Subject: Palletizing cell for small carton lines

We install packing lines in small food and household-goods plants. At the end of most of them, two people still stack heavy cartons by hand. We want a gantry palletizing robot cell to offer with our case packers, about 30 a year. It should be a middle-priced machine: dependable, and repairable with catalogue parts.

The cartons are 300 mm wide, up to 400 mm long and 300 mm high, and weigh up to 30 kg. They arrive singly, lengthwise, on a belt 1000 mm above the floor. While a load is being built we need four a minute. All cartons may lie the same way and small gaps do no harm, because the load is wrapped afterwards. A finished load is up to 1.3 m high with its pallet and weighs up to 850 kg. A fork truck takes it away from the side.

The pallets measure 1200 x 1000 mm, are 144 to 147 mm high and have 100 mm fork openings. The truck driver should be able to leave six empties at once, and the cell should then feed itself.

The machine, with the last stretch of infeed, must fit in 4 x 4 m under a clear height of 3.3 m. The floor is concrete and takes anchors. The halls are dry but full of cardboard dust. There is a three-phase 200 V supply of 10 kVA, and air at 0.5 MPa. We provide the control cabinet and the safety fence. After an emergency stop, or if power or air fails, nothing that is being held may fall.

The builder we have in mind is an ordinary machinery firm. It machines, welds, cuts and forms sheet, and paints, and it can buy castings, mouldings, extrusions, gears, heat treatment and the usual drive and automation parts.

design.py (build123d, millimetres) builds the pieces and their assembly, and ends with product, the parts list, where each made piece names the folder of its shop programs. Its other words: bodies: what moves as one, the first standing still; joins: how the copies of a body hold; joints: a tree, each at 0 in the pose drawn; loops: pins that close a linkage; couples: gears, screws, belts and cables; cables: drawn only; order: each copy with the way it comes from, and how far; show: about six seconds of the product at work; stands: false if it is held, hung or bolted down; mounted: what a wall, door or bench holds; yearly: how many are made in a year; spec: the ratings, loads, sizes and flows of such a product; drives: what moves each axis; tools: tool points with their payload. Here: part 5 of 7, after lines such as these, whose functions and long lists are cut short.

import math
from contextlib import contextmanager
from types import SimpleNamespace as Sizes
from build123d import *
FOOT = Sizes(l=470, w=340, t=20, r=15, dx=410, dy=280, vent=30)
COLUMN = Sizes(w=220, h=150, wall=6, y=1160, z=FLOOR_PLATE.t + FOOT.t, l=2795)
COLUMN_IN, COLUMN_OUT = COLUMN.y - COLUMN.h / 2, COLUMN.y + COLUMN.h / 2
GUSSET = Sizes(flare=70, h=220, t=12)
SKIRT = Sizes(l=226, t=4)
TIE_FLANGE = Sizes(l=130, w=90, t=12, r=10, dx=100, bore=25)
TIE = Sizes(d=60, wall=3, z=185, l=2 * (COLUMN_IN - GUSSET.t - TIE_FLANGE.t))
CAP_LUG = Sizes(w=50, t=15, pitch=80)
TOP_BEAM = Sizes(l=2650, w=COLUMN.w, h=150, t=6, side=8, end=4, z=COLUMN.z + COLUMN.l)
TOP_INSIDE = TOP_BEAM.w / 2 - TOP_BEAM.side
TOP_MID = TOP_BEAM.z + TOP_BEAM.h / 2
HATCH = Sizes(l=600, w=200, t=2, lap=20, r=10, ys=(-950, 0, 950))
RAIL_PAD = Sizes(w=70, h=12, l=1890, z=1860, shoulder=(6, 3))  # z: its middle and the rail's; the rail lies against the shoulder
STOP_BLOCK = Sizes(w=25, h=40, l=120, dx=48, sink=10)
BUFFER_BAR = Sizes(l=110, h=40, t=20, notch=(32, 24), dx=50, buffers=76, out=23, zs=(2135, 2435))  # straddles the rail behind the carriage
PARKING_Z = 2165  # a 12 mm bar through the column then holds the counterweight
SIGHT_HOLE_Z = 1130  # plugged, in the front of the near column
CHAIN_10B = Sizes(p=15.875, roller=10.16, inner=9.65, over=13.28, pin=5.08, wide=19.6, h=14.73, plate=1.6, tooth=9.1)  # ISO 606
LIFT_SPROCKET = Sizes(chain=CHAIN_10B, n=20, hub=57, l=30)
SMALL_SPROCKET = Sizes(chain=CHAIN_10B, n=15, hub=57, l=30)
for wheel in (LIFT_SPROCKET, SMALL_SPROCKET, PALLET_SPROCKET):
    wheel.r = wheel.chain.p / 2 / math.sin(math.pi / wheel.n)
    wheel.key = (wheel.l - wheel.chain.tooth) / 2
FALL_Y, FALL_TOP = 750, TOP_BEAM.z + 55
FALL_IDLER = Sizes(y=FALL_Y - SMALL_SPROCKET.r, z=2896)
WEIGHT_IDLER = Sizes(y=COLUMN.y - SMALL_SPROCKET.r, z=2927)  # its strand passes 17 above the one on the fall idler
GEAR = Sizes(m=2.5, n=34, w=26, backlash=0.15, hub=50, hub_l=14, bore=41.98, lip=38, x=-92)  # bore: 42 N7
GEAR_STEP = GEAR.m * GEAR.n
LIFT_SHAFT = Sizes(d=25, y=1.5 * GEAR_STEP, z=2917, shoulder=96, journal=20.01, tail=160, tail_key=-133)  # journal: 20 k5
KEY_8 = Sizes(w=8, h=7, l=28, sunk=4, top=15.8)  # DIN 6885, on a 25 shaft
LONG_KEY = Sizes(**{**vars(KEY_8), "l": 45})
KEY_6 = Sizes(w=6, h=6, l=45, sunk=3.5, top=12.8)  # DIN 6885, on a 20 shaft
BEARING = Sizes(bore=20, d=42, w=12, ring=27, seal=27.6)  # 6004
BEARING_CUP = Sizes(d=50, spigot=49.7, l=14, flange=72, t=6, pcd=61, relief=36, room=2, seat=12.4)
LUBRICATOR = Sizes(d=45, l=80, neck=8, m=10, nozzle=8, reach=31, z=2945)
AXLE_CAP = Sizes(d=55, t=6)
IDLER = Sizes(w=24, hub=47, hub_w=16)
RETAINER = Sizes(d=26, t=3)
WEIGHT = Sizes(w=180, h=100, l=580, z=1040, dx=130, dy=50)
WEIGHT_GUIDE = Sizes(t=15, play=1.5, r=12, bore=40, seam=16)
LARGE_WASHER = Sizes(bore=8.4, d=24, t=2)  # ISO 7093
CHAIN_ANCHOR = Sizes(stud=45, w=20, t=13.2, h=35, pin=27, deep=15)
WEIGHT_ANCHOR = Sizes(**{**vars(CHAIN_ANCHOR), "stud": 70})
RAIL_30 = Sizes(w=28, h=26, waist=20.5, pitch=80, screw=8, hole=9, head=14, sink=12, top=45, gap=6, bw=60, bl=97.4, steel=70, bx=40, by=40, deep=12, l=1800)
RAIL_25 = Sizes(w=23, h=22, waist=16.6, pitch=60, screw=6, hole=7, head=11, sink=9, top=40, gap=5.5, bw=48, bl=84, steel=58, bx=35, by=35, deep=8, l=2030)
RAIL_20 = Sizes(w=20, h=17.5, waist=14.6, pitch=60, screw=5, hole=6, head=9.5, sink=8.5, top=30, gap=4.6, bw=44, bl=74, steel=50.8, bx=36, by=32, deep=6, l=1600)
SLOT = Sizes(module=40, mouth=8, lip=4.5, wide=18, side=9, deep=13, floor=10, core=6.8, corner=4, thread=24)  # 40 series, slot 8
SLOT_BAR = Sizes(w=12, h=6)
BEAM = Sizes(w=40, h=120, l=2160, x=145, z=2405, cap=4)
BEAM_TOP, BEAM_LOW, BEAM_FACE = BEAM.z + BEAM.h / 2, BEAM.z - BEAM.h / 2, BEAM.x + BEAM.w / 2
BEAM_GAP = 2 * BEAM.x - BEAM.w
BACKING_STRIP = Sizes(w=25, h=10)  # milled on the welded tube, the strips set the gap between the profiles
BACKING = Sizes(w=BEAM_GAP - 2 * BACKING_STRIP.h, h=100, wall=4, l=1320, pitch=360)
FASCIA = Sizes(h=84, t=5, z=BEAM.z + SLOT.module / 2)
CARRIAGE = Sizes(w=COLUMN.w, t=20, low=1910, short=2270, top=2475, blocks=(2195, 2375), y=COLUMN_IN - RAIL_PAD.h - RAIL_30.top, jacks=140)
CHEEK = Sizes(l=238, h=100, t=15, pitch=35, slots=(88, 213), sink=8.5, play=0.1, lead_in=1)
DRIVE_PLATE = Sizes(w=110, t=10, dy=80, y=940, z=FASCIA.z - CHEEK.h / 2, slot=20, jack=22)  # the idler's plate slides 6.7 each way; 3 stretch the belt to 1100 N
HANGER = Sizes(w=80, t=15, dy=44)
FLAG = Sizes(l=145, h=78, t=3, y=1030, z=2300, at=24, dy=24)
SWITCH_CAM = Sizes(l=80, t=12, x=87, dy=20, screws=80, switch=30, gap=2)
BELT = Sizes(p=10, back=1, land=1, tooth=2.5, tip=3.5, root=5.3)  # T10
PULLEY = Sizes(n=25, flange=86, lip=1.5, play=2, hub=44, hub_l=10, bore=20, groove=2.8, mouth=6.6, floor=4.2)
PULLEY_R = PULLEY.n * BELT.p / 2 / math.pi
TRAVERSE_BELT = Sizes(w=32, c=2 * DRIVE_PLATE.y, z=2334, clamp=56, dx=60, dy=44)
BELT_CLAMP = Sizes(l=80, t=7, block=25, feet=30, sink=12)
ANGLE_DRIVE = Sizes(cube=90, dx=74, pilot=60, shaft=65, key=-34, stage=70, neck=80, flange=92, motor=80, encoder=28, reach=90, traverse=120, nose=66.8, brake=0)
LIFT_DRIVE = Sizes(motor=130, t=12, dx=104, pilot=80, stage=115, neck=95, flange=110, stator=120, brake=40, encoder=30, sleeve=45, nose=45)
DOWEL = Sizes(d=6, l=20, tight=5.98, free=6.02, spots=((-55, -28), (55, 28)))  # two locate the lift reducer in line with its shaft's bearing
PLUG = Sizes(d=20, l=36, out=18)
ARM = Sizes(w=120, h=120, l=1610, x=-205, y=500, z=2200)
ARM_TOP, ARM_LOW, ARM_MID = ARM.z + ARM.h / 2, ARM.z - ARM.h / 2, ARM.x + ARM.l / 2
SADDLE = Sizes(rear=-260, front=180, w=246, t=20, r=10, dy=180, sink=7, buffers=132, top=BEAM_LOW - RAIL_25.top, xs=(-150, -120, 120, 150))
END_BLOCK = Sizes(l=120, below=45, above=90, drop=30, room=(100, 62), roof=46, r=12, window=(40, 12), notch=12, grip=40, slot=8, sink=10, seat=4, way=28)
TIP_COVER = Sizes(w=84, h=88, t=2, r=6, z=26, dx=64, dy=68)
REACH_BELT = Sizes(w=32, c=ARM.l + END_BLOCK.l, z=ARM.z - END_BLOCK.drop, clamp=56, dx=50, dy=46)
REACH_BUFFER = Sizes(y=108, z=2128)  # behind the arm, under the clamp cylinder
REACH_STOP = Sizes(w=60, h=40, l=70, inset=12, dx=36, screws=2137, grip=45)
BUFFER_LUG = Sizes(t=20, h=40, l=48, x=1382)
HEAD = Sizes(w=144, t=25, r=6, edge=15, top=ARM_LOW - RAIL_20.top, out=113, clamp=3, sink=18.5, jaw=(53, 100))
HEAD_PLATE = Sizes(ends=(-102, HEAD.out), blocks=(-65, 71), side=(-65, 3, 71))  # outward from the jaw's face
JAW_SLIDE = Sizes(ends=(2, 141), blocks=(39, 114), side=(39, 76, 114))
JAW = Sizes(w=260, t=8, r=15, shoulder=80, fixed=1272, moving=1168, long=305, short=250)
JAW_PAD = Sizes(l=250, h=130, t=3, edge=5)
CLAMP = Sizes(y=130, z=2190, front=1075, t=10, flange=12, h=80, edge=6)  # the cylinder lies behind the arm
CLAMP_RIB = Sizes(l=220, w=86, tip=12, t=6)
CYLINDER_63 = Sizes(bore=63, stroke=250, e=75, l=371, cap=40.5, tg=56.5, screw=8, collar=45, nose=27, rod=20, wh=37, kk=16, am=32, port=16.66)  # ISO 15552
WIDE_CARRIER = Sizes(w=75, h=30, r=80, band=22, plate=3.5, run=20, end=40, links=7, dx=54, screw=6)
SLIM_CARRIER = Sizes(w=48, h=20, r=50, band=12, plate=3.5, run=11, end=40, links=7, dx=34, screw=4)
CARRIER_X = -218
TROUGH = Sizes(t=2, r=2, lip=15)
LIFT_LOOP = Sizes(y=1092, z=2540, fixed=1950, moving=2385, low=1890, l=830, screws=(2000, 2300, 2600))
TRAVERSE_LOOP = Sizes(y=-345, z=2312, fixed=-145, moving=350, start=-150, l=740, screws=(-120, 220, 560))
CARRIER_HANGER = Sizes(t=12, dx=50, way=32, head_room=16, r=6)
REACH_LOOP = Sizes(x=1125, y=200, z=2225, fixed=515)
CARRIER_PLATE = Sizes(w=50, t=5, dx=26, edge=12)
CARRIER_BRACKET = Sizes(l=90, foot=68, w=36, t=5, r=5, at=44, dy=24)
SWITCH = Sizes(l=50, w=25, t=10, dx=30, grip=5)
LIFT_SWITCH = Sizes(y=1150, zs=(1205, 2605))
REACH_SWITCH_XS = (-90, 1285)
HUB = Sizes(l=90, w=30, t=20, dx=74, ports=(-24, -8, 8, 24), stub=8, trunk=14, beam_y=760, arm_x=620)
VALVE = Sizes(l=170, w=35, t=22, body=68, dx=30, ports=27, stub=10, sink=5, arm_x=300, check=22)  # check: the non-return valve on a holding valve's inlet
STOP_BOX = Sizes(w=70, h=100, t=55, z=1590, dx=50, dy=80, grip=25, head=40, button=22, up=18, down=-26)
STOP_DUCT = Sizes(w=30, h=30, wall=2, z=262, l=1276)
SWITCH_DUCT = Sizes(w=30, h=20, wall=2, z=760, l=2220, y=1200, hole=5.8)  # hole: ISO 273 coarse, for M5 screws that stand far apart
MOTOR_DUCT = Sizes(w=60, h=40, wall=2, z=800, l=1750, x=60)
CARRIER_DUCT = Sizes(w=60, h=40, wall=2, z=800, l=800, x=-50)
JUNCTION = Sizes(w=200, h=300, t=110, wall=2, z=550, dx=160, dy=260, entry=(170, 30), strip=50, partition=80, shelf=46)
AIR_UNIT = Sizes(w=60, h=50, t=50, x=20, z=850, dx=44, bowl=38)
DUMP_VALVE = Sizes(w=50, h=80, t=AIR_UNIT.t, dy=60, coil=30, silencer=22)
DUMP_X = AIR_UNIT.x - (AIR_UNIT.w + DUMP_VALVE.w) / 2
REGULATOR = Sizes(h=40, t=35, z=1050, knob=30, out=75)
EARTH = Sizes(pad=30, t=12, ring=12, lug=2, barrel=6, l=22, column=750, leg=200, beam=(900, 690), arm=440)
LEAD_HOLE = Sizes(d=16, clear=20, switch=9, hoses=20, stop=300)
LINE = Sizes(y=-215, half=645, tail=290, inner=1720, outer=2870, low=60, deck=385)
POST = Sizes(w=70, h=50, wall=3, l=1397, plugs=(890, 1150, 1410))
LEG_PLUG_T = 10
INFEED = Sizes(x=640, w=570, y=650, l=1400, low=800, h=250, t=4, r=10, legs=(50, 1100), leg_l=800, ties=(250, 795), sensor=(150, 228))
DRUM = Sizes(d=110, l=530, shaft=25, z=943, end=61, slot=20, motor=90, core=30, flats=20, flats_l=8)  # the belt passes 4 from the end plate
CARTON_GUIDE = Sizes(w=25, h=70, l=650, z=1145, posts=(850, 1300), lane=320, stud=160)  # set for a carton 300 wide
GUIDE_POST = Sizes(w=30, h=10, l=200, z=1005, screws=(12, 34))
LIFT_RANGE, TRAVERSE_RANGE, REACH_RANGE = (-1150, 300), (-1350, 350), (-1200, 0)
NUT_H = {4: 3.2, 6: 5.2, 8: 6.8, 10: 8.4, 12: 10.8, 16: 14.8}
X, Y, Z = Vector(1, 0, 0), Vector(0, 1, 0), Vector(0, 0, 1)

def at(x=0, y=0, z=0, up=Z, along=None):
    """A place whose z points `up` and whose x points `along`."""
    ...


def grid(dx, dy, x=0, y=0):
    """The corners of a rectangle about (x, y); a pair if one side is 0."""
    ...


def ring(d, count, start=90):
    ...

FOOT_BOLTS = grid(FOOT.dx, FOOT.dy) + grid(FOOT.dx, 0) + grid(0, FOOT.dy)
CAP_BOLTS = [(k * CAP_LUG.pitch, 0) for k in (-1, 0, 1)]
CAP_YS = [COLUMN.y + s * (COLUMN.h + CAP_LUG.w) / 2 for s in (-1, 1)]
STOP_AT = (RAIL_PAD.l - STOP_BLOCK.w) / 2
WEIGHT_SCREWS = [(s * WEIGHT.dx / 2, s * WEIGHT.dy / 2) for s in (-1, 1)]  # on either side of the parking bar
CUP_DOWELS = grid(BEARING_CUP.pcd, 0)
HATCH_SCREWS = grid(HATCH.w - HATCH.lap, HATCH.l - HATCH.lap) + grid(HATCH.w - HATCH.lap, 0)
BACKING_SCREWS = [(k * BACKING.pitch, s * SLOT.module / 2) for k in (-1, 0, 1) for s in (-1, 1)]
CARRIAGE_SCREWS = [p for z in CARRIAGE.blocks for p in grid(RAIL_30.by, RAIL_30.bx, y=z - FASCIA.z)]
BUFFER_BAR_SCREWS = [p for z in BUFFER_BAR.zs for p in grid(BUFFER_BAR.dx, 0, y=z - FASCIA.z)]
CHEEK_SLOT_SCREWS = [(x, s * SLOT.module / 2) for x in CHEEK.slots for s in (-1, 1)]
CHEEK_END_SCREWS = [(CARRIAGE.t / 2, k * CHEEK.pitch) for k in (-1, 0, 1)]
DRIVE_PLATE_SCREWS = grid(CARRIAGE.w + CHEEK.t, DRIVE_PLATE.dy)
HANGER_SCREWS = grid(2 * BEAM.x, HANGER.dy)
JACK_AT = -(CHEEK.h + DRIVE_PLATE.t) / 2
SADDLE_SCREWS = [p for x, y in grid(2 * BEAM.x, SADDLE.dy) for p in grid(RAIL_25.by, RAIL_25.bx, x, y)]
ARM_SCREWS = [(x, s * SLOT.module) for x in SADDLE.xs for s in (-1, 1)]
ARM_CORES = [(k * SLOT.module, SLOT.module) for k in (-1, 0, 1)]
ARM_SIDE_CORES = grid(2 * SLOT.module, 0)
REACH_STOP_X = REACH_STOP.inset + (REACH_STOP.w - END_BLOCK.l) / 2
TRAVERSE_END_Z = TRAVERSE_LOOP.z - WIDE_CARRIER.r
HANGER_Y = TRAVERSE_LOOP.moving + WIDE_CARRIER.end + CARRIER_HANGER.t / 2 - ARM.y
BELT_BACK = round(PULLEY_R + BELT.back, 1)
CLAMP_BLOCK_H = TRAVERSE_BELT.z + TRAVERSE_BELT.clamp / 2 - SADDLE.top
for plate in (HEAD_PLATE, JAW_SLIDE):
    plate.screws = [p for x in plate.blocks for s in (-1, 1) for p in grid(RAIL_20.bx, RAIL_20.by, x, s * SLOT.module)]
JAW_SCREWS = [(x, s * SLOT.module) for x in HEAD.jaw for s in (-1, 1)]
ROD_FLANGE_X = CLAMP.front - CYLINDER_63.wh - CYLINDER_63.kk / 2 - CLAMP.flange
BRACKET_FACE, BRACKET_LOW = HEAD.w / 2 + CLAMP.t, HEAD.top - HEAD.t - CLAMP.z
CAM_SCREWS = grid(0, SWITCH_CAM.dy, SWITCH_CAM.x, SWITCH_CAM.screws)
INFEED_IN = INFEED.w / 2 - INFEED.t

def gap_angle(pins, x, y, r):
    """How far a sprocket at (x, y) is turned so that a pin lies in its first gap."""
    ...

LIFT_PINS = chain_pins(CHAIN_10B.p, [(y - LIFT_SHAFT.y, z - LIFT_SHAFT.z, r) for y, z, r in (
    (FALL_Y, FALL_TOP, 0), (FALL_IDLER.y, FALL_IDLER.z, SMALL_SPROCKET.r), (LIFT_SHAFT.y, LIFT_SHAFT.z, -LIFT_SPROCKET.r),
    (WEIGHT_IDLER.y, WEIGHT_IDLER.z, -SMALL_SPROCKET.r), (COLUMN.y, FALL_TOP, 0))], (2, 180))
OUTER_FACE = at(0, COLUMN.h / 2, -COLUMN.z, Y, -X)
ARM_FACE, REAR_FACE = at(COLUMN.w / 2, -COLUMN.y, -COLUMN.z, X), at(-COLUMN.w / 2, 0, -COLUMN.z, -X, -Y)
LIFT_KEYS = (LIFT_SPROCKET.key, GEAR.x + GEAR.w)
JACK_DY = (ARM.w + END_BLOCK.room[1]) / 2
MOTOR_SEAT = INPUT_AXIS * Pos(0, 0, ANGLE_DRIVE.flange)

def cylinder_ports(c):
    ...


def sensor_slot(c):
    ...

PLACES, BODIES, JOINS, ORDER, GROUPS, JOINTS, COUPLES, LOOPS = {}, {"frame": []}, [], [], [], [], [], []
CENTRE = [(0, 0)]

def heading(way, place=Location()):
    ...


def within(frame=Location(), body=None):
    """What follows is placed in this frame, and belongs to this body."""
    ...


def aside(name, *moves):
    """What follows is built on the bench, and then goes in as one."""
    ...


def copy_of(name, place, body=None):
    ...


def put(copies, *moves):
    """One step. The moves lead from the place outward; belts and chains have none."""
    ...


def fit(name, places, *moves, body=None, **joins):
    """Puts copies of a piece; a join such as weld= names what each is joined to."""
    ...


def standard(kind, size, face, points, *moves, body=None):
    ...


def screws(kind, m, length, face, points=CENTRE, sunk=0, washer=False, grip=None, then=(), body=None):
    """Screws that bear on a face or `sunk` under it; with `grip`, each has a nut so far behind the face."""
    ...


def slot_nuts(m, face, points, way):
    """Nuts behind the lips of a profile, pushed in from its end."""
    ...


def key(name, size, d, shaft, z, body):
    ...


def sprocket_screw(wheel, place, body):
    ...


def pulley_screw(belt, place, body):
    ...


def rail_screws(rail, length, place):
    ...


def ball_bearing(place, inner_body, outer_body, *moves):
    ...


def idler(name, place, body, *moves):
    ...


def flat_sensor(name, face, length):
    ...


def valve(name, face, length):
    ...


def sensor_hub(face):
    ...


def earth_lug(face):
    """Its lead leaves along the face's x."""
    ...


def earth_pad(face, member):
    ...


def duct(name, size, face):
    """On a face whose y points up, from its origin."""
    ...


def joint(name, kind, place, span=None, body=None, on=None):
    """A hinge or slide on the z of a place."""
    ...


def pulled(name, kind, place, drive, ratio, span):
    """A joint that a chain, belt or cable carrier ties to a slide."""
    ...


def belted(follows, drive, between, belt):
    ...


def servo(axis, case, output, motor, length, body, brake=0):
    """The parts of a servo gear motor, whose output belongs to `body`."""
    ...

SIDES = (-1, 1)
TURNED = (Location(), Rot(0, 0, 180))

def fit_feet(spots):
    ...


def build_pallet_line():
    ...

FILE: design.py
# ---------------------------------------------------------------- infeed
INFEED_EARTH = at(-INFEED_IN - EARTH.t, INFEED.legs[0], EARTH.leg, -X, -Z)


def build_infeed():
    leg_x = INFEED_IN - POST.w / 2
    with aside("infeed", Z * 100):
        bed = fit("Infeed bed", at(0, INFEED.l / 2, DRUM.z + DRUM.d / 2, -Y))
        sides = [fit("Infeed side", at(s * (INFEED_IN + INFEED.t / 2) - INFEED.t / 2, 0, INFEED.low, X), X * s * 30, weld=bed) for s in SIDES]
        fit("Infeed end", at(0, 0, INFEED.low + INFEED.h / 2, -Y), -Y * 30, weld=sides)
        for s, side in zip(SIDES, sides):
            fit("Drum bracket", at(s * INFEED_IN, DRUM.end, DRUM.z, -X * s, -Y * s), -X * s * 30, weld=side)
        for y in INFEED.legs:
            legs = [fit("Infeed leg", at(s * leg_x, y, LINE.low), -Z * 80, weld=side) for s, side in zip(SIDES, sides)]
            fit("Infeed tie", [at(0, y, z, X) for z in INFEED.ties], Y * 60, -Z * 40, weld=legs)
            for s, leg in zip(SIDES, legs):
                fit("Leg plate", at(s * leg_x, y, LINE.low - LEG_PLUG_T), -Z * 20, weld=leg)
        earth_pad(INFEED_EARTH, "Infeed leg-1")
        fit_feet([(s * leg_x, y) for y in INFEED.legs for s in SIDES])
        earth_lug(INFEED_EARTH)
        shells = []
        for name, body, y in (("Return drum", "return drum", INFEED.l - DRUM.end), ("Drum motor", "infeed", DRUM.end)):
            shells.append(copy_of(f"{name} shell", at(0, y, DRUM.z, X), body))
            put([shells[-1], copy_of(f"{name} axle", at(0, y, DRUM.z, X))], Z * 200)
            joint(body, "hinge", at(0, y, DRUM.z, X))
            for s in SIDES:
                screws("Bolt", 10, 25, at(s * INFEED.w / 2, y, DRUM.z, X * s), washer=True)
        belted("return drum", "infeed", shells, fit("Infeed belt", at(0, INFEED.l / 2, DRUM.z, X)))
        for s in SIDES:
            outside = at(s * (INFEED.w / 2 + GUIDE_POST.h), up=X * s, along=Y * s)
            fit("Guide post", [at(s * (INFEED.w + GUIDE_POST.h) / 2, y, GUIDE_POST.z, along=Y) for y in CARTON_GUIDE.posts], X * s * 30)
            screws("Cap screw", 6, 20, outside, [(s * y, GUIDE_POST.z + z) for y in CARTON_GUIDE.posts for z in GUIDE_POST.screws], grip=GUIDE_POST.h + INFEED.t)
            across, studs = lambda x: at(s * x, up=X * s, along=Y * s), [(s * y, CARTON_GUIDE.z) for y in CARTON_GUIDE.posts]
            with aside("carton guide", -X * s * 50, Z * 120):
                fit("Carton guide", at(s * (CARTON_GUIDE.lane + CARTON_GUIDE.w) / 2, sum(CARTON_GUIDE.posts) / 2, CARTON_GUIDE.z, -Y))
                standard("Stud", f"M12x{CARTON_GUIDE.stud}", across(CARTON_GUIDE.lane / 2 + 1 + CARTON_GUIDE.stud), studs, X * s * 30)
                for x in (CARTON_GUIDE.lane / 2 + CARTON_GUIDE.w, INFEED.w / 2 - NUT_H[12]):
                    standard("Nut", "M12", across(x), studs, X * s * CARTON_GUIDE.stud)
            standard("Nut", "M12", outside, studs, X * s * 40)
        flat_sensor("Carton sensor", at(-INFEED_IN, INFEED.sensor[0], INFEED.low + INFEED.sensor[1], X), 10)


# ---------------------------------------------------------------- portal
HALVES = dict(zip(("far", "near"), TURNED))
ON_COLUMN = Pos(0, COLUMN.y, COLUMN.z)
COLUMN_EARTH = OUTER_FACE * at(0, EARTH.column, EARTH.t, along=-Y)
BEAM_PIN_Z = BEAM_TOP + HANGER.t + CHAIN_ANCHOR.stud - CHAIN_ANCHOR.deep + CHAIN_ANCHOR.pin
WEIGHT_PIN_Z = WEIGHT.z + WEIGHT.l + WEIGHT_ANCHOR.stud - WEIGHT_ANCHOR.deep + WEIGHT_ANCHOR.pin
LIFT_TURN, BELT_TURN = 360 / (LIFT_SPROCKET.n * CHAIN_10B.p), 360 / (PULLEY.n * BELT.p)


def chain_anchor(name, size, face):
    with aside("chain anchor", Z * 30):
        fit(name, face * Pos(0, 0, size.stud - size.deep))
        standard("Nut", "M12", face, CENTRE, -Z * 30)


def lift_stop(s):
    block = at(0, COLUMN_IN - RAIL_PAD.h - STOP_BLOCK.h / 2, RAIL_PAD.z + s * STOP_AT, -X * s, -Z * s)
    fit("Stop block", block, -Y * 60)
    screws("Cap screw", 8, 40, block * at(y=STOP_BLOCK.h / 2, up=Y), grid(0, STOP_BLOCK.dx), sunk=STOP_BLOCK.sink)


def close_column(side, s):
    """The lift chain is pinned to both its anchors; then the parking bar comes out."""
    for body, y, z in (("cross beam", FALL_Y, BEAM_PIN_Z), (f"{side} weight", COLUMN.y, WEIGHT_PIN_Z)):
        fit("Chain connecting link", at(0, s * y, z, X, Z), body=body)
    openings = [(1, PARKING_Z), (-1, PARKING_Z), (1, SIGHT_HOLE_Z)]
    for t, z in openings[:1] if side == "far" else openings:  # the lift trough covers the far column's rear hole
        fit("Column plug", at(t * COLUMN.w / 2, s * COLUMN.y, z, X * t), X * t * 20, snap=f"{side.title()} column-1")


def build_column(side):
    fit("Floor plate", at(y=COLUMN.y), Y * 400)
    with aside("column", Z * 30, Y * 400), within(ON_COLUMN):
        flange = fit("Foot flange", at(z=-FOOT.t))
        tube = fit(f"{side.title()} column", at(), Z * 30, weld=flange)
        gussets = [fit("Foot gusset", at(y=-COLUMN.h / 2, up=-Y), -Y * 120, weld=[flange, tube]), fit("Outer gusset", at(y=COLUMN.h / 2, up=Y, along=-X), Y * 120, weld=[flange, tube])]
        for s in SIDES:
            slope = Vector(s * GUSSET.h, 0, GUSSET.flare - SKIRT.t).normalized()
            fit("Foot skirt", at(s * (COLUMN.w + GUSSET.flare + SKIRT.t) / 2, 0, GUSSET.h / 2, -slope, Y), slope * 100, weld=gussets)
        fit("Rail pad", at(0, -(COLUMN.h + RAIL_PAD.h) / 2, RAIL_PAD.z - COLUMN.z), -Y * 30, weld=tube)
        fit("Cap lug", [at(0, y - COLUMN.y, COLUMN.l - CAP_LUG.t) for y in CAP_YS], Z * 30, weld=tube)
        if side == "far":
            earth_pad(COLUMN_EARTH, tube)
    screws("Bolt", 16, 40, ON_COLUMN, FOOT_BOLTS, washer=True)
    on_pad = lambda z: at(0, COLUMN_IN - RAIL_PAD.h, z, -Y, Z)
    fit("Lift rail", on_pad(RAIL_PAD.z), -Y * 60)
    rail_screws(RAIL_30, 25, on_pad(RAIL_PAD.z))
    fit("Lift block", [on_pad(z) for z in CARRIAGE.blocks], -Z * 1560, body="cross beam")
    lift_stop(-1)
    with aside("counterweight", Z * 2000), within(Pos(0, COLUMN.y, WEIGHT.z), f"{side} weight"):
        fit("Counterweight", at())
        chain_anchor("Weight anchor", WEIGHT_ANCHOR, at(z=WEIGHT.l))
        for end in (at(z=WEIGHT.l), at(up=-Z)):
            fit("Weight guide", end, heading(Z * 30, end))
            fit("Large washer", [end * Pos(x, y, WEIGHT_GUIDE.t) for x, y in WEIGHT_SCREWS], heading(Z * 30, end))
            screws("Cap screw", 8, 30, end * Pos(0, 0, WEIGHT_GUIDE.t + LARGE_WASHER.t), WEIGHT_SCREWS)
    pulled(f"{side} weight", "slide", at(0, COLUMN.y, WEIGHT.z + WEIGHT.l / 2), "lift", -1, LIFT_RANGE)


def fit_lift_shaft(name, place, cups):
    """Gear and sprocket are lowered through the hatch, and the shaft is pushed through them."""
    body = name.lower()
    gear = fit("Shaft gear", place * Pos(0, 0, GEAR.x), X * 40, Z * 150, body=body)
    sprocket = fit("Lift sprocket", place, Z * 150, body=body)
    with aside(body, X * 300):
        shaft = fit(name, place, body=body)
        for z in LIFT_KEYS:
            key("Shaft key", KEY_8, LIFT_SHAFT.d, place, z, body)
        if name == "Motor shaft":
            key("Reducer key", LONG_KEY, LIFT_SHAFT.d, place, LIFT_SHAFT.tail_key, body)
    sprocket_screw(LIFT_SPROCKET, place, body)
    screws("Set screw", 6, 10, place * at(KEY_8.h - KEY_8.sunk + LIFT_SHAFT.d / 2 + 10, 0, GEAR.x + GEAR.w + GEAR.hub_l / 2, X), body=body)
    for s in cups:
        wall = at(s * TOP_BEAM.w / 2, place.position.Y, LIFT_SHAFT.z, X * s, Y * s)
        JOINS.append([ball_bearing(wall * Pos(0, 0, -BEARING_CUP.l), body, "frame", X * s * 30)[0], shaft, "press"])
        fit("Cup dowel", [wall * Pos(x, y, -TOP_BEAM.side) for x, y in CUP_DOWELS], X * s * 20, press="Top beam front-1" if s > 0 else "Top beam back-1")
        fit("Bearing cup", wall, X * s * 30)
        screws("Button screw", 5, 12, wall * Pos(0, 0, BEARING_CUP.t), ring(BEARING_CUP.pcd, 3))
    return gear, sprocket


def fit_idler_gear(body, place):
    with aside("idler gear", X * 50, Z * 150), within(place):
        fit("Gear stub", at(z=-TOP_INSIDE))
        with aside("gear and bearings", Z * 40):
            gear = fit("Idler gear", at(z=GEAR.x), body=body)
            for z, s in ((GEAR.x, -1), (GEAR.x + GEAR.w - BEARING.w, 1)):
                if s > 0:
                    fit("Bearing shim", at(z=GEAR.x + BEARING.w), Z * 20)
                JOINS.append([ball_bearing(at(z=z), "frame", body, Z * s * 20)[1], gear, "press"])
    with within(place):
        fit("Retainer", at(z=-TOP_BEAM.w / 2, up=-Z), -Z * 20)
        fit("Retainer", at(z=GEAR.x + GEAR.w), Z * 20)
        screws("Bolt", 10, 60, at(z=-TOP_BEAM.w / 2 - RETAINER.t, up=-Z), grip=TOP_BEAM.w / 2 + GEAR.x + GEAR.w + 2 * RETAINER.t)
    joint(body, "hinge", place)
    return gear


LIFT_MOTOR = at(-TOP_BEAM.w / 2 - LIFT_DRIVE.flange, -LIFT_SHAFT.y, LIFT_SHAFT.z, -X)


def build_top_beam():
    with aside("top beam", Z * 100):
        floor = fit("Top beam floor", at(z=TOP_BEAM.z, along=Y))
        fit("Nut bar", [at(0, s * y, TOP_BEAM.z + TOP_BEAM.t) for s in SIDES for y in CAP_YS], Z * 30, weld=floor)
        walls = [fit(name, at(x, 0, TOP_MID, X), Z * 30, weld=floor) for name, x in (("Top beam front", TOP_INSIDE), ("Top beam back", -TOP_BEAM.w / 2))]
        roof = fit("Top beam roof", at(z=TOP_BEAM.z + TOP_BEAM.h - TOP_BEAM.t, along=Y), Z * 30, weld=walls)
        for s in SIDES:
            fit("Top beam end", at(0, s * TOP_BEAM.l / 2, TOP_MID, Y * s), Y * s * 30, weld=[floor, roof, *walls])
        # Four like gears turn the two sprockets against each other.
        train = ("motor shaft", "first idler gear", "second idler gear", "counter shaft")
        axes = [at(0, (k - 1.5) * GEAR_STEP, LIFT_SHAFT.z, X, Y if k % 2 else Z) for k in range(len(train))]
        gears = [fit_idler_gear(train[k], axes[k]) for k in (1, 2)]
        first, near = fit_lift_shaft("Motor shaft", axes[0], (1,))
        last, far = fit_lift_shaft("Counter shaft", axes[3], SIDES)
        gears = [first, *gears, last]
        pulled("motor shaft", "hinge", axes[0], "lift", LIFT_TURN, LIFT_RANGE)
        joint("counter shaft", "hinge", axes[3])
        COUPLES.extend({"follows": train[k + 1], "drive": train[k], "ratio": -1, "between": [gears[k + 1], gears[k]]} for k in range(3))
        case = at(-TOP_BEAM.w / 2, -LIFT_SHAFT.y, LIFT_SHAFT.z, -X, Z)
        fit("Dowel", [at(-TOP_INSIDE, y - LIFT_SHAFT.y, z + LIFT_SHAFT.z, -X) for y, z in DOWEL.spots], -X * 30, press=walls[1])
        put(servo("Lift", case, case, LIFT_MOTOR, LIFT_DRIVE.stator, "motor shaft", LIFT_DRIVE.brake), -X * 70)
        for corner in grid(LIFT_DRIVE.dx, LIFT_DRIVE.dx):
            screws("Bolt", 8, 20, case * Pos(0, 0, LIFT_DRIVE.t), [corner])
        fit("Gear lubricator", at(-TOP_BEAM.w / 2, 0, LUBRICATOR.z, -X), -X * 50)
        for side, sprocket, shaft in (("far", far, "counter shaft"), ("near", near, "motor shaft")):
            with within(HALVES[side]):
                wheels = {}
                for role, spot in (("fall", FALL_IDLER), ("weight", WEIGHT_IDLER)):
                    with within(Pos(0, spot.y, spot.z)):
                        for s in SIDES:
                            fit("Idler spacer", at(s * IDLER.w / 2, up=X * s), Y * 40, -X * s * 40, Z * 150)
                        turn = gap_angle(LIFT_PINS, spot.y - LIFT_SHAFT.y, spot.z - LIFT_SHAFT.z, SMALL_SPROCKET.r)
                        wheels[f"{side} {role} idler"] = idler("Lift idler", at(up=X) * Rot(0, 0, turn), f"{side} {role} idler", Z * 150)
                        fit("Idler axle", at(up=X), X * 240)
                        for s in SIDES:
                            fit("Axle cap", at(s * TOP_BEAM.w / 2, up=X * s), X * s * 20)
                            screws("Button screw", 8, 20, at(s * (TOP_BEAM.w / 2 + AXLE_CAP.t), up=X * s))
                chain = fit("Lift chain", at(0, LIFT_SHAFT.y, LIFT_SHAFT.z, X))
                for body, wheel in wheels.items():
                    belted(body, shaft, [wheel, sprocket], chain)
        for y in HATCH.ys:
            fit("Hatch", at(0, y, TOP_BEAM.z + TOP_BEAM.h), Z * 30)
            screws("Button screw", 5, 8, at(0, y, TOP_BEAM.z + TOP_BEAM.h + HATCH.t), HATCH_SCREWS)


def build_portal():
    for side, half in HALVES.items():
        with within(half):
            build_column(side)
    with aside("tie", -X * 300):
        tube = fit("Tie tube", at(0, -TIE.l / 2, TIE.z, Y))
        for s in SIDES:
            fit("Tie flange", at(0, s * TIE.l / 2, TIE.z, Y * s), Y * s * 20, weld=tube)
    for s in SIDES:
        screws("Bolt", 10, 25, at(0, s * TIE.l / 2, TIE.z, -Y * s), grid(TIE_FLANGE.dx, 0), washer=True)
    with within(body="cross beam"):
        build_cross_beam()
    build_top_beam()
    for half in HALVES.values():
        with within(half):
            for s, y in zip(SIDES, CAP_YS):
                screws("Bolt", 12, 35, at(0, y, TOP_BEAM.z - CAP_LUG.t, -Z), CAP_BOLTS, then=[Y * s * 100])
            lift_stop(1)
    for side, s in zip(HALVES, SIDES[::-1]):
        close_column(side, s)


def fit_portal_electrics():
    fit("Column grommet", at(-COLUMN.w / 2, -COLUMN.y, LEAD_HOLE.stop, -X), -X * 20)
    with within(HALVES["near"] * ON_COLUMN * OUTER_FACE):
        fit("Column grommet", at(y=LEAD_HOLE.stop), Z * 20)
        duct("Stop duct", STOP_DUCT, at(y=STOP_DUCT.z))
        front = at(0, STOP_BOX.z, STOP_BOX.t)
        put([copy_of("Stop box", at(y=STOP_BOX.z)), copy_of("Stop button", front * Pos(0, STOP_BOX.up)), copy_of("Reset button", front * Pos(0, STOP_BOX.down))], Z * 40)
        screws("Cap screw", 4, 30, front, grid(STOP_BOX.dx, STOP_BOX.dy), sunk=STOP_BOX.t - STOP_BOX.grip)
    with within(ON_COLUMN * OUTER_FACE):
        for name, size in (("Motor duct", MOTOR_DUCT), ("Carrier duct", CARRIER_DUCT)):
            duct(name, size, at(-size.x, size.z))
        inside = (("Junction box", 0), ("Terminal strip", JUNCTION.wall), ("Junction partition", JUNCTION.shelf), ("Signal terminal strip", JUNCTION.shelf + JUNCTION.wall))
        put([copy_of(name, at(0, JUNCTION.z, z)) for name, z in inside], Z * 60)
        screws("Button screw", 5, 8, at(0, JUNCTION.z, JUNCTION.t), grid(JUNCTION.dx, JUNCTION.dy), sunk=JUNCTION.t - JUNCTION.wall)
        fit("Junction lid", at(0, JUNCTION.z, JUNCTION.t), Z * 30)
    with within(ON_COLUMN * ARM_FACE):
        duct("Switch duct", SWITCH_DUCT, at(SWITCH_DUCT.y, SWITCH_DUCT.z))
        for z in LIFT_SWITCH.zs:
            fit("Duct grommet", at(SWITCH_DUCT.y - SWITCH_DUCT.w / 2, z - SWITCH.l, SWITCH_DUCT.h / 2, -X), -X * 20)
            flat_sensor("Limit switch", at(LIFT_SWITCH.y, z, along=Y), 10)
    with within(ON_COLUMN * REAR_FACE):
        fit("Air unit", at(AIR_UNIT.x, AIR_UNIT.z), Z * 30)
        screws("Cap screw", 5, 55, at(AIR_UNIT.x, AIR_UNIT.z, AIR_UNIT.t), grid(AIR_UNIT.dx, 0))
        fit("Dump valve", at(DUMP_X, AIR_UNIT.z), Z * 70)
        screws("Cap screw", 5, 55, at(DUMP_X, AIR_UNIT.z, DUMP_VALVE.t), grid(0, DUMP_VALVE.dy))
        fit("Clamp regulator", at(y=REGULATOR.z), Z * 30)
        screws("Cap screw", 5, 40, at(0, REGULATOR.z, REGULATOR.t), grid(AIR_UNIT.dx, 0))
    earth_lug(ON_COLUMN * COLUMN_EARTH)


# ---------------------------------------------------------------- cross beam
LOW_SLOT = BEAM.z - SLOT.module
LIFT_RUN_Y = LIFT_LOOP.y - WIDE_CARRIER.r
BRACKET_Y = LIFT_RUN_Y - WIDE_CARRIER.h / 2
BEAM_HUB = at(-BEAM_FACE, HUB.beam_y, BEAM.z + SLOT.module, -X)
BEAM_EARTHS = [at(-BEAM_FACE, y, BEAM.z, -X, -Z) for y in EARTH.beam]
TRAVERSE_SWITCH = at(SWITCH_CAM.x, DRIVE_PLATE.y - SWITCH_CAM.switch, DRIVE_PLATE.z - DRIVE_PLATE.t, -Z, -Y)
CARRIAGE_FACE = at(0, CARRIAGE.y - CARRIAGE.t, FASCIA.z, -Y)
TRAVERSE_CASE = at(0, DRIVE_PLATE.y, DRIVE_PLATE.z, along=-Y)


def cheek_face(s, x):
    """Seen from between the two profiles."""
    return at(s * x, CARRIAGE.y, FASCIA.z, -X * s, -Y)

def build_beam_frame():
    along, rear = Y * (BEAM.l + 20), at(-BEAM_FACE, 0, LOW_SLOT, -X)
    tube = fit("Backing tube", at(z=BEAM_TOP - BACKING.h / 2, up=-Y))
    for s in SIDES:
        fit("Backing strip", [at(x, 0, z, Y * s, Z) for x, z in grid(0, SLOT.module, s * (BACKING.w + BACKING_STRIP.h) / 2, FASCIA.z)], X * s * 30, weld=tube)
    for s in SIDES:
        fit("Beam profile", at(s * BEAM.x, 0, BEAM.z, -Y), X * s * 30)
        fit("Fascia", at(s * BEAM_FACE, 0, FASCIA.z, X * s), X * s * 30)
        screws("Cap screw", 8, 60, at(s * (BEAM_FACE + FASCIA.t), 0, FASCIA.z, X * s), BACKING_SCREWS)
        fit("Traverse slot bar", at(s * BEAM.x, 0, BEAM_LOW + SLOT.lip + SLOT_BAR.h / 2, -Y), along)
        under = lambda y: at(s * BEAM.x, y, BEAM_LOW, -Z, Y)
        fit("Traverse rail", under(0), -Z * 30)
        rail_screws(RAIL_25, 25, under(0))
        fit("Traverse block", [under(ARM.y + t * SADDLE.dy / 2) for t in SIDES], Y * 750, body="arm")
    for half in HALVES.values():
        with within(half):
            for s in SIDES:
                slot_nuts(8, cheek_face(s, BEAM_GAP / 2), CHEEK_SLOT_SCREWS, Y * 300)
            top = at(0, FALL_Y, BEAM_TOP)
            slot_nuts(8, top, HANGER_SCREWS, Y * 400)
            fit("Chain hanger", top, Z * 30)
            screws("Cap screw", 8, 25, top * Pos(0, 0, HANGER.t), HANGER_SCREWS)
            chain_anchor("Chain anchor", CHAIN_ANCHOR, top * Pos(0, 0, HANGER.t))
    slot_nuts(6, rear, [(y, 0) for y in TRAVERSE_LOOP.screws], along)
    feet = grid(CARRIER_BRACKET.dy, 0, BRACKET_Y - CARRIER_BRACKET.at)
    slot_nuts(6, rear, feet, Y * 200)
    fit("Carrier bracket", at(-BEAM_FACE, BRACKET_Y, LOW_SLOT, along=-X), -X * 30)
    screws("Cap screw", 6, 16, rear * Pos(0, 0, CARRIER_BRACKET.t), feet)
    for face in BEAM_EARTHS[::-1]:
        slot_nuts(6, face, CENTRE, Y * 420)
        earth_lug(face)
    slot_nuts(4, BEAM_HUB, grid(HUB.dx, 0), Y * 400)
    sensor_hub(BEAM_HUB)
    inside = at(BEAM_GAP / 2, FLAG.y + FLAG.at, LOW_SLOT, -X)
    slot_nuts(6, inside, grid(FLAG.dy, 0), Y * 60)
    fit("Switch flag", at(BEAM_GAP / 2 - FLAG.t, FLAG.y, FLAG.z, X), -X * 30)
    screws("Cap screw", 6, 14, inside * Pos(0, 0, FLAG.t), grid(FLAG.dy, 0))
    for k, s in enumerate(SIDES, 1):
        for t in SIDES:
            fit("Profile cap", at(s * BEAM.x, t * BEAM.l / 2, BEAM.z, Y * t), Y * t * 120, press=f"Beam profile-{k}")


def fit_traverse_drive():
    belt, low = TRAVERSE_BELT, DRIVE_PLATE.z - DRIVE_PLATE.t
    output, pulley = at(0, DRIVE_PLATE.y, DRIVE_PLATE.z), at(0, DRIVE_PLATE.y, belt.z)
    with aside("traverse drive", -Z * 200, -Y * 100):
        fit("Drive plate", at(0, DRIVE_PLATE.y, low))
        put(servo("Traverse", TRAVERSE_CASE, output, TRAVERSE_CASE * MOTOR_SEAT, ANGLE_DRIVE.traverse, "traverse pulley"), Z * 80)
        screws("Cap screw", 6, 100, TRAVERSE_CASE * Pos(0, 0, ANGLE_DRIVE.cube), grid(ANGLE_DRIVE.dx, ANGLE_DRIVE.dx))
        key("Pulley key", KEY_6, PULLEY.bore, output, ANGLE_DRIVE.key, "traverse pulley")
        driver = fit("Traverse pulley", pulley, -Z * 70, body="traverse pulley")
        pulley_screw(belt, pulley, "traverse pulley")
    with aside("traverse idler", -Z * 100, Y * 100), within(Pos(0, -DRIVE_PLATE.y)):
        fit("Tension plate", at(z=low))
        fit("Pulley stub", at(z=low, up=-Z), -Z * 20)
        wheel = idler("Traverse idler", at(z=belt.z), "traverse idler", -Z * 50)
        fit("Retainer", at(z=belt.z - IDLER.w / 2, up=-Z), -Z * 20)
        fit("Retainer", at(z=DRIVE_PLATE.z), Z * 20)
        screws("Bolt", 10, 70, at(z=belt.z - IDLER.w / 2 - RETAINER.t, up=-Z), grip=DRIVE_PLATE.z - belt.z + IDLER.w / 2 + 2 * RETAINER.t)
    for s in SIDES:
        screws("Cap screw", 6, 25, at(0, s * DRIVE_PLATE.y, low, -Z), DRIVE_PLATE_SCREWS, then=[-Z * 150])
        screws("Bolt", 5, 45, at(s * CARRIAGE.jacks / 2, -CARRIAGE.y, FASCIA.z + JACK_AT, -Y), then=[Z * 200])
    pulled("traverse pulley", "hinge", pulley, "traverse", BELT_TURN, TRAVERSE_RANGE)
    belted("traverse idler", "traverse pulley", [wheel, driver], fit("Traverse belt", at(0, DRIVE_PLATE.y, belt.z, along=-Y)))


def build_cross_beam():
    for side, half in HALVES.items():
        with within(half):
            with aside("carriage", -Y * 60):
                fit(f"{side.title()} carriage", CARRIAGE_FACE * Pos(0, 0, -CARRIAGE.t))
                for s in SIDES:
                    cheek = at(s * CARRIAGE.w / 2, CARRIAGE.y, FASCIA.z, X * s, -Y)
                    fit("Beam cheek", cheek, X * s * 30)
                    screws("Cap screw", 8, 25, cheek * Pos(0, 0, CHEEK.t), CHEEK_END_SCREWS, sunk=CHEEK.sink)
                for s, z in zip(SIDES, BUFFER_BAR.zs):
                    with aside("buffer bar", Y * 30), within(at(0, CARRIAGE.y, z, Z * s, X * s)):
                        fit("Buffer bar", at())
                        fit("Buffer", [at(x, y, BUFFER_BAR.t / 2) for x, y in grid(BUFFER_BAR.buffers, 0, y=BUFFER_BAR.out)], Z * 20)
                screws("Cap screw", 8, 35, CARRIAGE_FACE, BUFFER_BAR_SCREWS)
            screws("Cap screw", 8, 30, CARRIAGE_FACE, CARRIAGE_SCREWS, then=[-Y * 250])
    with aside("beam", Z * 600):
        build_beam_frame()
    for half in HALVES.values():
        with within(half):
            for s in SIDES:
                screws("Cap screw", 8, 25, cheek_face(s, CARRIAGE.w / 2), CHEEK_SLOT_SCREWS)
    fit_traverse_drive()
    for half in HALVES.values():
        flat_sensor("Limit switch", half * TRAVERSE_SWITCH, 12)


# ---------------------------------------------------------------- arm and head
ROOT_X, TIP_X = ARM.x - END_BLOCK.l / 2, ARM.x + ARM.l + END_BLOCK.l / 2
REACH_CASE = at(ROOT_X, -ARM.w / 2, REACH_BELT.z, -Y, -X)
ARM_VALVE, ARM_HUB = at(VALVE.arm_x, 0, ARM_TOP), at(HUB.arm_x, 0, ARM_TOP)
ARM_EARTH = at(EARTH.arm, 0, ARM_TOP, along=-X)
CARRIER_SEAT = at(REACH_LOOP.fixed - SLIM_CARRIER.end / 2, 0, ARM_TOP)
CLAMP_BARREL = at(CLAMP.front, CLAMP.y, CLAMP.z, -X, -Y)
CLAMP_ELBOWS = [CLAMP_BARREL * port for port in cylinder_ports(CYLINDER_63)]
CLAMP_SENSOR = CLAMP_BARREL * Rot(0, 0, 90) * sensor_slot(CYLINDER_63)


def fit_jaw_plate(name, plate):
    """In the frame of a jaw's face."""
    fit(name, at(), -Z * 30)
    screws("Cap screw", 5, 12, at(up=-Z), plate.screws, sunk=HEAD.sink)


def fit_jaw(name, length):
    with aside("jaw", -Z * 30):
        blade = fit(name, at(up=-Y))
        fit("Jaw pad", at(z=JAW_PAD.edge + JAW_PAD.h / 2 - length, up=-X), -X * 20, glue=blade)
    screws("Cap screw", 8, 25, at(z=-JAW.t, up=-Z), JAW_SCREWS)


def fit_gripper():
    c, low, flange_x = CYLINDER_63, HEAD.top - HEAD.t, CLAMP.front - CLAMP.flange
    edge, web_face = lambda x, s: at(x, BRACKET_FACE, low + HEAD.edge, Y, X * s), at(CLAMP.front, BRACKET_FACE, CLAMP.z, -Y)
    with within(body="head"):
        fit("Reach belt clamp", at(JAW.fixed + HEAD.clamp, 0, REACH_BELT.z - PULLEY_R + BELT.land, -Z), -Z * 50)
        belt = fit("Reach belt", at(ROOT_X, 0, REACH_BELT.z, Y), body="arm")
        fit("Reach clamp block", at(JAW.fixed + HEAD.clamp, 0, HEAD.top), -Z * 40)
        with within(Pos(JAW.fixed, 0, low)):
            fit_jaw_plate("Head plate", HEAD_PLATE)
            screws("Cap screw", 5, 35, at(HEAD.clamp, up=-Z), grid(REACH_BELT.dx, REACH_BELT.dy), sunk=HEAD.sink)
            fit_jaw("Fixed jaw", JAW.long)
        with aside("clamp cylinder", Y * 60):
            web = fit("Cylinder web", web_face)
            flange = fit("Cylinder flange", at(flange_x, 0, CLAMP.z, X), Y * 30, weld=web)
            fit("Cylinder rib", at(flange_x, BRACKET_FACE, CLAMP.z - CLAMP.h / 2 - CLAMP_RIB.t), -Z * 80, weld=[web, flange])
            fit("Buffer lug", at(BUFFER_LUG.x - BUFFER_LUG.t / 2, BRACKET_FACE, REACH_BUFFER.z, Y), Y * 30, weld=web)
            fit("Buffer", at(BUFFER_LUG.x, REACH_BUFFER.y, REACH_BUFFER.z, X), X * 20)
            fit("Hose grommet", at(CLAMP.front, REACH_LOOP.y, REACH_LOOP.z - SLIM_CARRIER.r, X), X * 20)
            put([copy_of("Clamp cylinder", CLAMP_BARREL), copy_of("Clamp piston rod", CLAMP_BARREL, "jaw")], X * 340)
            screws("Cap screw", c.screw, 25, CLAMP_BARREL * Pos(0, 0, CLAMP.flange), grid(c.tg, c.tg))
            fit("Clamp elbow", CLAMP_ELBOWS, Z * 20)
            fit("Piston sensor", CLAMP_SENSOR, Z * 40, clamp="Clamp cylinder-1")
        screws("Cap screw", 10, 25, edge(JAW.fixed, 1), [(x, 0) for x in HEAD_PLATE.side])
    with within(body="jaw"):
        with within(at(JAW.moving, 0, low, along=-X)):
            fit_jaw_plate("Jaw slide", JAW_SLIDE)
            fit_jaw("Moving jaw", JAW.short)
        standard("Rod nut", f"M{c.kk}x1.5", CLAMP_BARREL * Pos(0, 0, c.wh), CENTRE, -X * 40)
        with aside("rod bracket", -X * 160, Y * 60):
            web = fit("Rod web", web_face)
            fit("Rod flange", at(ROD_FLANGE_X, BRACKET_FACE, CLAMP.z, X), Y * 30, weld=web)
            fit("Buffer", at(ROD_FLANGE_X, REACH_BUFFER.y, REACH_BUFFER.z, -X), -X * 20)
        screws("Cap screw", 10, 25, edge(JAW.moving, -1), [(x, 0) for x in JAW_SLIDE.side])
        standard("Rod nut", f"M{c.kk}x1.5", CLAMP_BARREL * Pos(0, 0, CLAMP.front - ROD_FLANGE_X), CENTRE, -X * 40)
    return belt


def fit_reach_drive():
    """Both end blocks with their pulleys; returns idler and pulley."""
    b, z = END_BLOCK, REACH_BELT.z
    for name, s, x in (("Root block", -1, ROOT_X), ("Tip block", 1, TIP_X)):
        with within(at(x, 0, z, along=X * s)):
            fit(name, at(), X * 30)
            screws("Cap screw", 8, 60, at(b.l / 2, 0, b.drop, X), ARM_CORES, sunk=b.l - b.grip)
            screws("Cap screw", 8, 130, at(b.l / 2, 0, b.drop, X), ARM_SIDE_CORES, sunk=b.sink)
            stop = at(REACH_STOP_X, s * ARM.w / 2, REACH_BUFFER.z - z, Y * s, -X * s)
            fit("Reach stop", stop, Y * s * 30)
            screws("Cap screw", 8, 65, stop * Pos(0, REACH_STOP.screws - REACH_BUFFER.z, REACH_STOP.l), grid(REACH_STOP.dx, 0), sunk=REACH_STOP.l - REACH_STOP.grip)
    pulley, output = at(ROOT_X, 0, z, -Y, -Z), at(ROOT_X, -ARM.w / 2, z, -Y, -Z)
    driver = fit("Reach pulley", pulley, -Z * 100, body="reach pulley")
    with aside("reach drive", -Y * 80):
        put(servo("Reach", REACH_CASE, output, REACH_CASE * MOTOR_SEAT, ANGLE_DRIVE.reach, "reach pulley"))
        key("Pulley key", KEY_6, PULLEY.bore, output, ANGLE_DRIVE.key, "reach pulley")
    screws("Cap screw", 6, 100, REACH_CASE * Pos(0, 0, ANGLE_DRIVE.cube), grid(ANGLE_DRIVE.dx, ANGLE_DRIVE.dx))
    pulley_screw(REACH_BELT, pulley, "reach pulley")
    pulled("reach pulley", "hinge", pulley, "reach", BELT_TURN, REACH_RANGE)
    with within(Pos(TIP_X, 0, z)):
        with aside("reach idler", -Z * 100):
            wheel = idler("Reach idler", at(up=-Y, along=-Z), "reach idler")
            for s in SIDES:
                fit("Tip spacer", at(y=s * IDLER.w / 2, up=Y * s), Y * s * 20)
        fit("Tip axle", at(up=Y), -Y * 130)
        screws("Cap screw", 6, 60, at(b.l / 2, up=X), grid(JACK_DY, 0), sunk=b.sink)
        for s in SIDES:
            cover = at(0, s * ARM.w / 2, TIP_COVER.z, Y * s)
            fit("Tip cover", cover, Y * s * 80)
            screws("Button screw", 5, 8, cover * Pos(0, 0, TIP_COVER.t), grid(TIP_COVER.dx, TIP_COVER.dy))
    return [wheel, driver]


def build_arm():
    along = X * (ARM.l + 20)
    switches = [at(x, ARM.w / 2, ARM.z - SLOT.module, Y) for x in REACH_SWITCH_XS]
    block = at(BELT_BACK, 0, TRAVERSE_BELT.z, X)
    with aside("arm", -Z * 150):
        fit("Arm profile", at(ARM_MID, 0, ARM.z, X))
        for s in SIDES:
            under = lambda x: at(x, s * SLOT.module, ARM_LOW, -Z)
            fit("Reach slot bar", at(ARM_MID, s * SLOT.module, ARM_LOW + SLOT.lip + SLOT_BAR.h / 2, X), along)
            fit("Reach rail", under(ARM_MID), -Z * 30)
            rail_screws(RAIL_20, 20, under(ARM_MID))
            fit("Reach block", [under(JAW.moving - x) for x in JAW_SLIDE.blocks], X * 400, body="jaw")
            fit("Reach block", [under(JAW.fixed + x) for x in HEAD_PLATE.blocks], X * 240, body="head")
        slot_nuts(8, at(z=ARM_TOP), ARM_SCREWS, along)
        slot_nuts(6, CARRIER_SEAT, grid(CARRIER_PLATE.dx, 0, y=SLOT.module), along)
        for m, face, dx in ((4, ARM_VALVE, VALVE.dx), (6, ARM_EARTH, 0), (4, ARM_HUB, HUB.dx), *[(4, face, SWITCH.dx) for face in switches]):
            slot_nuts(m, face, grid(dx, 0), along)
        earth_lug(ARM_EARTH)
        valve("Clamp valve", ARM_VALVE, 25)
        sensor_hub(ARM_HUB)
        for face in switches:
            flat_sensor("Limit switch", face, 16)
        wheels = fit_reach_drive()
        belted("reach idler", "reach pulley", wheels, fit_gripper())
        fit("Riser", at(z=ARM_TOP), Z * 40)
        with aside("saddle", Z * 50):
            fit("Saddle", at(z=SADDLE.top - SADDLE.t))
            fit("Traverse clamp block", block, Z * 30)
            screws("Cap screw", 8, 60, at(BELT_BACK + BELT_CLAMP.block / 2, 0, SADDLE.top + CLAMP_BLOCK_H), grid(0, BELT_CLAMP.feet), sunk=BELT_CLAMP.sink)
            for turn in TURNED:
                with within(turn):
                    fit("Switch cam", at(SWITCH_CAM.x, (SADDLE.w - SWITCH_CAM.l) / 2, SADDLE.top), Z * 70)
                    screws("Cap screw", 6, 30, at(z=SADDLE.top - SADDLE.t, up=-Z), [(x, -y) for x, y in CAM_SCREWS])
            with aside("carrier hanger", -Z * 30), within(Pos(CARRIER_X, HANGER_Y, TRAVERSE_END_Z)):
                fit("Carrier hanger", at(y=CARRIER_HANGER.t / 2, up=-Y))
                fit("Traverse carrier end", at(y=-(CARRIER_HANGER.t + WIDE_CARRIER.end) / 2, along=Y), -Y * 30)
                screws("Cap screw", WIDE_CARRIER.screw, 20, at(y=CARRIER_HANGER.t / 2, up=Y), grid(WIDE_CARRIER.dx, 0))
            screws("Cap screw", 6, 30, at(CARRIER_X, HANGER_Y, SADDLE.top), grid(CARRIER_HANGER.dx, 0))
        screws("Cap screw", 8, 55, at(z=SADDLE.top), ARM_SCREWS)
    screws("Cap screw", 6, 20, at(z=SADDLE.top - SADDLE.t, up=-Z), SADDLE_SCREWS, sunk=SADDLE.sink, then=[-Z * 200])
    fit("Traverse belt clamp", at(PULLEY_R - BELT.land, 0, TRAVERSE_BELT.z, X), -X * 20, -Y * 300, -Z * 100)
    screws("Cap screw", 5, 35, block * Pos(0, 0, BELT_CLAMP.block), grid(TRAVERSE_BELT.dx, TRAVERSE_BELT.dy), then=[-Y * 300, -Z * 100])
    for turn in TURNED:  # they meet the carriages at the ends of the traverse
        with within(turn):
            fit("Buffer", [at(s * SADDLE.buffers / 2, SADDLE.w / 2, SADDLE.top - SADDLE.t / 2, Y) for s in SIDES], Y * 20)


# ---------------------------------------------------------------- cable carriers
# In the frame of a bend, x points to its crown and y to the fixed run.
LIFT_BEND = at(CARRIER_X, LIFT_LOOP.y, LIFT_LOOP.z, -X, Z)
TRAVERSE_BEND = at(CARRIER_X, TRAVERSE_LOOP.y, TRAVERSE_LOOP.z, -X, -Y)
REACH_BEND = at(REACH_LOOP.x, ARM.y + REACH_LOOP.y, REACH_LOOP.z, -Y, X)


def carrier_end(axis, c, place, length, grip=None):
    fit(f"{axis} carrier end", place, heading(Z * 30, place))
    screws("Cap screw", c.screw, length, place * Pos(0, 0, c.h / 2), grid(0, c.dx), grip=grip)


def fit_carriers():
    wide, slim = WIDE_CARRIER, SLIM_CARRIER
    fit("Lift trough", at(-COLUMN.w / 2, COLUMN.y, LIFT_LOOP.low + LIFT_LOOP.l / 2, along=-X), -X * 200)
    screws("Button screw", 5, 8, ON_COLUMN * REAR_FACE * Pos(0, 0, TROUGH.t), [(0, z) for z in LIFT_LOOP.screws])
    carrier_end("Lift", wide, at(CARRIER_X, LIFT_LOOP.y + wide.r, LIFT_LOOP.fixed - wide.end / 2, -Y, -Z), 40, wide.h + TROUGH.t)
    fit("Lift carrier", LIFT_BEND, -X * 100, body="lift carrier")
    pulled("lift carrier", "slide", at(*LIFT_BEND.position), "lift", 0.5, LIFT_RANGE)
    with within(body="cross beam"):
        carrier_end("Lift", wide, at(CARRIER_X, LIFT_RUN_Y, LOW_SLOT, Y, -Z), 45, wide.h + CARRIER_BRACKET.t)
        fit("Traverse trough", at(-BEAM_FACE, TRAVERSE_LOOP.start + TRAVERSE_LOOP.l / 2, LOW_SLOT, -Y), -X * 100)
        screws("Cap screw", 6, 12, at(-BEAM_FACE - TROUGH.t, 0, LOW_SLOT, -X), [(y, 0) for y in TRAVERSE_LOOP.screws])
        carrier_end("Traverse", wide, at(CARRIER_X, TRAVERSE_LOOP.fixed + wide.end / 2, TRAVERSE_LOOP.z + wide.r, along=Y), 40, wide.h + TROUGH.t)
        fit("Traverse carrier", TRAVERSE_BEND, -X * 100, body="traverse carrier")
        pulled("traverse carrier", "slide", at(*TRAVERSE_BEND.position, Y), "traverse", 0.5, TRAVERSE_RANGE)
    with within(Pos(0, ARM.y), "arm"):
        fit("Carrier plate", CARRIER_SEAT, Y * 200)
        screws("Cap screw", 6, 16, CARRIER_SEAT * Pos(0, 0, CARRIER_PLATE.t), grid(CARRIER_PLATE.dx, 0, y=SLOT.module))
        carrier_end("Reach", slim, at(REACH_LOOP.fixed - slim.end / 2, REACH_LOOP.y, REACH_LOOP.z + slim.r, along=-X), 25)
        fit("Reach carrier end", at(CLAMP.front + slim.end / 2, REACH_LOOP.y, REACH_LOOP.z - slim.r, along=-X), X * 5, Y * 80, body="head")
        screws("Cap screw", slim.screw, 20, at(CLAMP.front - CLAMP.flange, REACH_LOOP.y, REACH_LOOP.z - slim.r, -X), grid(slim.dx, 0), body="head")
    with within(body="arm"):
        fit("Reach carrier", REACH_BEND, Y * 80, body="reach carrier")
        pulled("reach carrier", "slide", at(*REACH_BEND.position, X), "reach", 0.5, REACH_RANGE)


joint("lift", "slide", at(0, COLUMN_IN - RAIL_PAD.h - RAIL_30.h, sum(CARRIAGE.blocks) / 2), LIFT_RANGE, "cross beam")
joint("traverse", "slide", at(0, ARM.y, BEAM_LOW - RAIL_25.h, Y), TRAVERSE_RANGE, "arm", "cross beam")
joint("reach", "slide", at(JAW.fixed + sum(HEAD_PLATE.blocks) / 2, ARM.y, ARM_LOW - RAIL_20.h, X), REACH_RANGE, "head", "arm")
joint("clamp", "slide", at(JAW.moving - sum(JAW_SLIDE.blocks) / 2, ARM.y, ARM_LOW - RAIL_20.h, -X), (0, CYLINDER_63.stroke), "jaw", "head")  # counted from the head, though it runs on the arm's rails
with within(Pos(0, LINE.y)):
    build_pallet_line()
build_portal()
fit_portal_electrics()
with within(Pos(0, ARM.y), "arm"):
    build_arm()
fit_carriers()
with within(Pos(INFEED.x, INFEED.y)):
    build_infeed()


# ================================================================ cables, hoses, chain falls and belt cords
CABLES = []
SHEATH, AIR_TUBE, EARTH_WIRE = "black rubber", "#1d2430 plastic", "#6f9a2e plastic"
POWER, FEEDBACK, SIGNAL, HOSE = 9, 7, 4, 8  # diameters
LANE, ROW = 9, 4.5
DUCT_Y, SIGNAL_Y = COLUMN_OUT + MOTOR_DUCT.h / 2, COLUMN_OUT + JUNCTION.shelf + MOTOR_DUCT.h / 2
ON_ARM, ON_LINE = Pos(0, ARM.y), Pos(0, LINE.y)
# Each carrier: its bodies, and how far its ends lie behind the bend.
LIFT_WAY = Sizes(c=WIDE_CARRIER, bend=LIFT_BEND, bodies=("frame", "lift carrier", "cross beam"), fixed=LIFT_LOOP.z - LIFT_LOOP.fixed, moving=LIFT_LOOP.z - LIFT_LOOP.moving)
TRAVERSE_WAY = Sizes(c=WIDE_CARRIER, bend=TRAVERSE_BEND, bodies=("cross beam", "traverse carrier", "arm"), fixed=TRAVERSE_LOOP.fixed - TRAVERSE_LOOP.y,
                     moving=TRAVERSE_LOOP.moving - TRAVERSE_LOOP.y)
REACH_WAY = Sizes(c=SLIM_CARRIER, bend=REACH_BEND, bodies=("arm", "reach carrier", "head"), fixed=REACH_LOOP.x - REACH_LOOP.fixed, moving=REACH_LOOP.x - CLAMP.front - SLIM_CARRIER.end)


def lead(d, *way, finish=SHEATH):
    """Along corners (x, y, z), which are rounded, and places, which it passes along their z; a name changes the body."""
    body, stations, through = "frame", [], []
    for item in way:
        if isinstance(item, str):
            body = item
        else:
            stations.append((body, item))
    fixed = [isinstance(s, Location) or k in (0, len(stations) - 1) for k, (_, s) in enumerate(stations)]
    spots = [s.position if isinstance(s, Location) else Vector(s) for _, s in stations]
    legs = [b - a for a, b in zip(spots, spots[1:])]
    for k, (body, station) in enumerate(stations):
        if fixed[k]:
            through.append([body, spots[k], heading(Z, station) if isinstance(station, Location) else legs[min(k, len(legs) - 1)].normalized()])
        else:
            a, b = legs[k - 1].normalized(), legs[k].normalized()
            cut = min(4 * d * math.tan(math.radians(a.get_angle(b)) / 2) + 1, *[leg.length * (0.98 if end else 0.49) for leg, end in ((legs[k - 1], fixed[k - 1]), (legs[k], fixed[k + 1]))])
            through += [[body, spots[k] - a * cut, a], [body, spots[k] + b * cut, b]]
    CABLES.append({"d": d, "finish": finish, "through": through})


def carried(way, across, row=0, links=True):
    """The stations of a lead in a cable carrier."""
    r, ends = way.c.r + row, (0, way.c.end) if links else (0,)
    return [way.bodies[0], *[way.bend * at(-way.fixed - e, r, across, X) for e in ends[::-1]],
            way.bodies[1], *[way.bend * Rot(0, 0, -a) * at(0, r, across, X) for a in range(0, 181, 45)],
            way.bodies[2], *[way.bend * at(-way.moving - e, -r, across, -X) for e in ends]]


def before(port, length):
    """The corner in front of a port, whose z points out of it."""
    return (port * Pos(0, 0, length)).position


def into(port, length):
    return [before(port, length), port.position]


def plugs(motor, drive, length):
    """The mouths of a servo's power plug and encoder plug."""
    return [motor * at(drive.motor / 2 + PLUG.out, s * PLUG.d * 0.6, z - PLUG.l, -Z) for s, z in ((-1, length - PLUG.d), (1, length + drive.brake + drive.encoder / 2 - 2))]


def power_terminal(x, y, s=1):
    """From the rear strip of the junction box, upward or downward."""
    return [(x, y, JUNCTION.z + s * JUNCTION.strip / 2)]
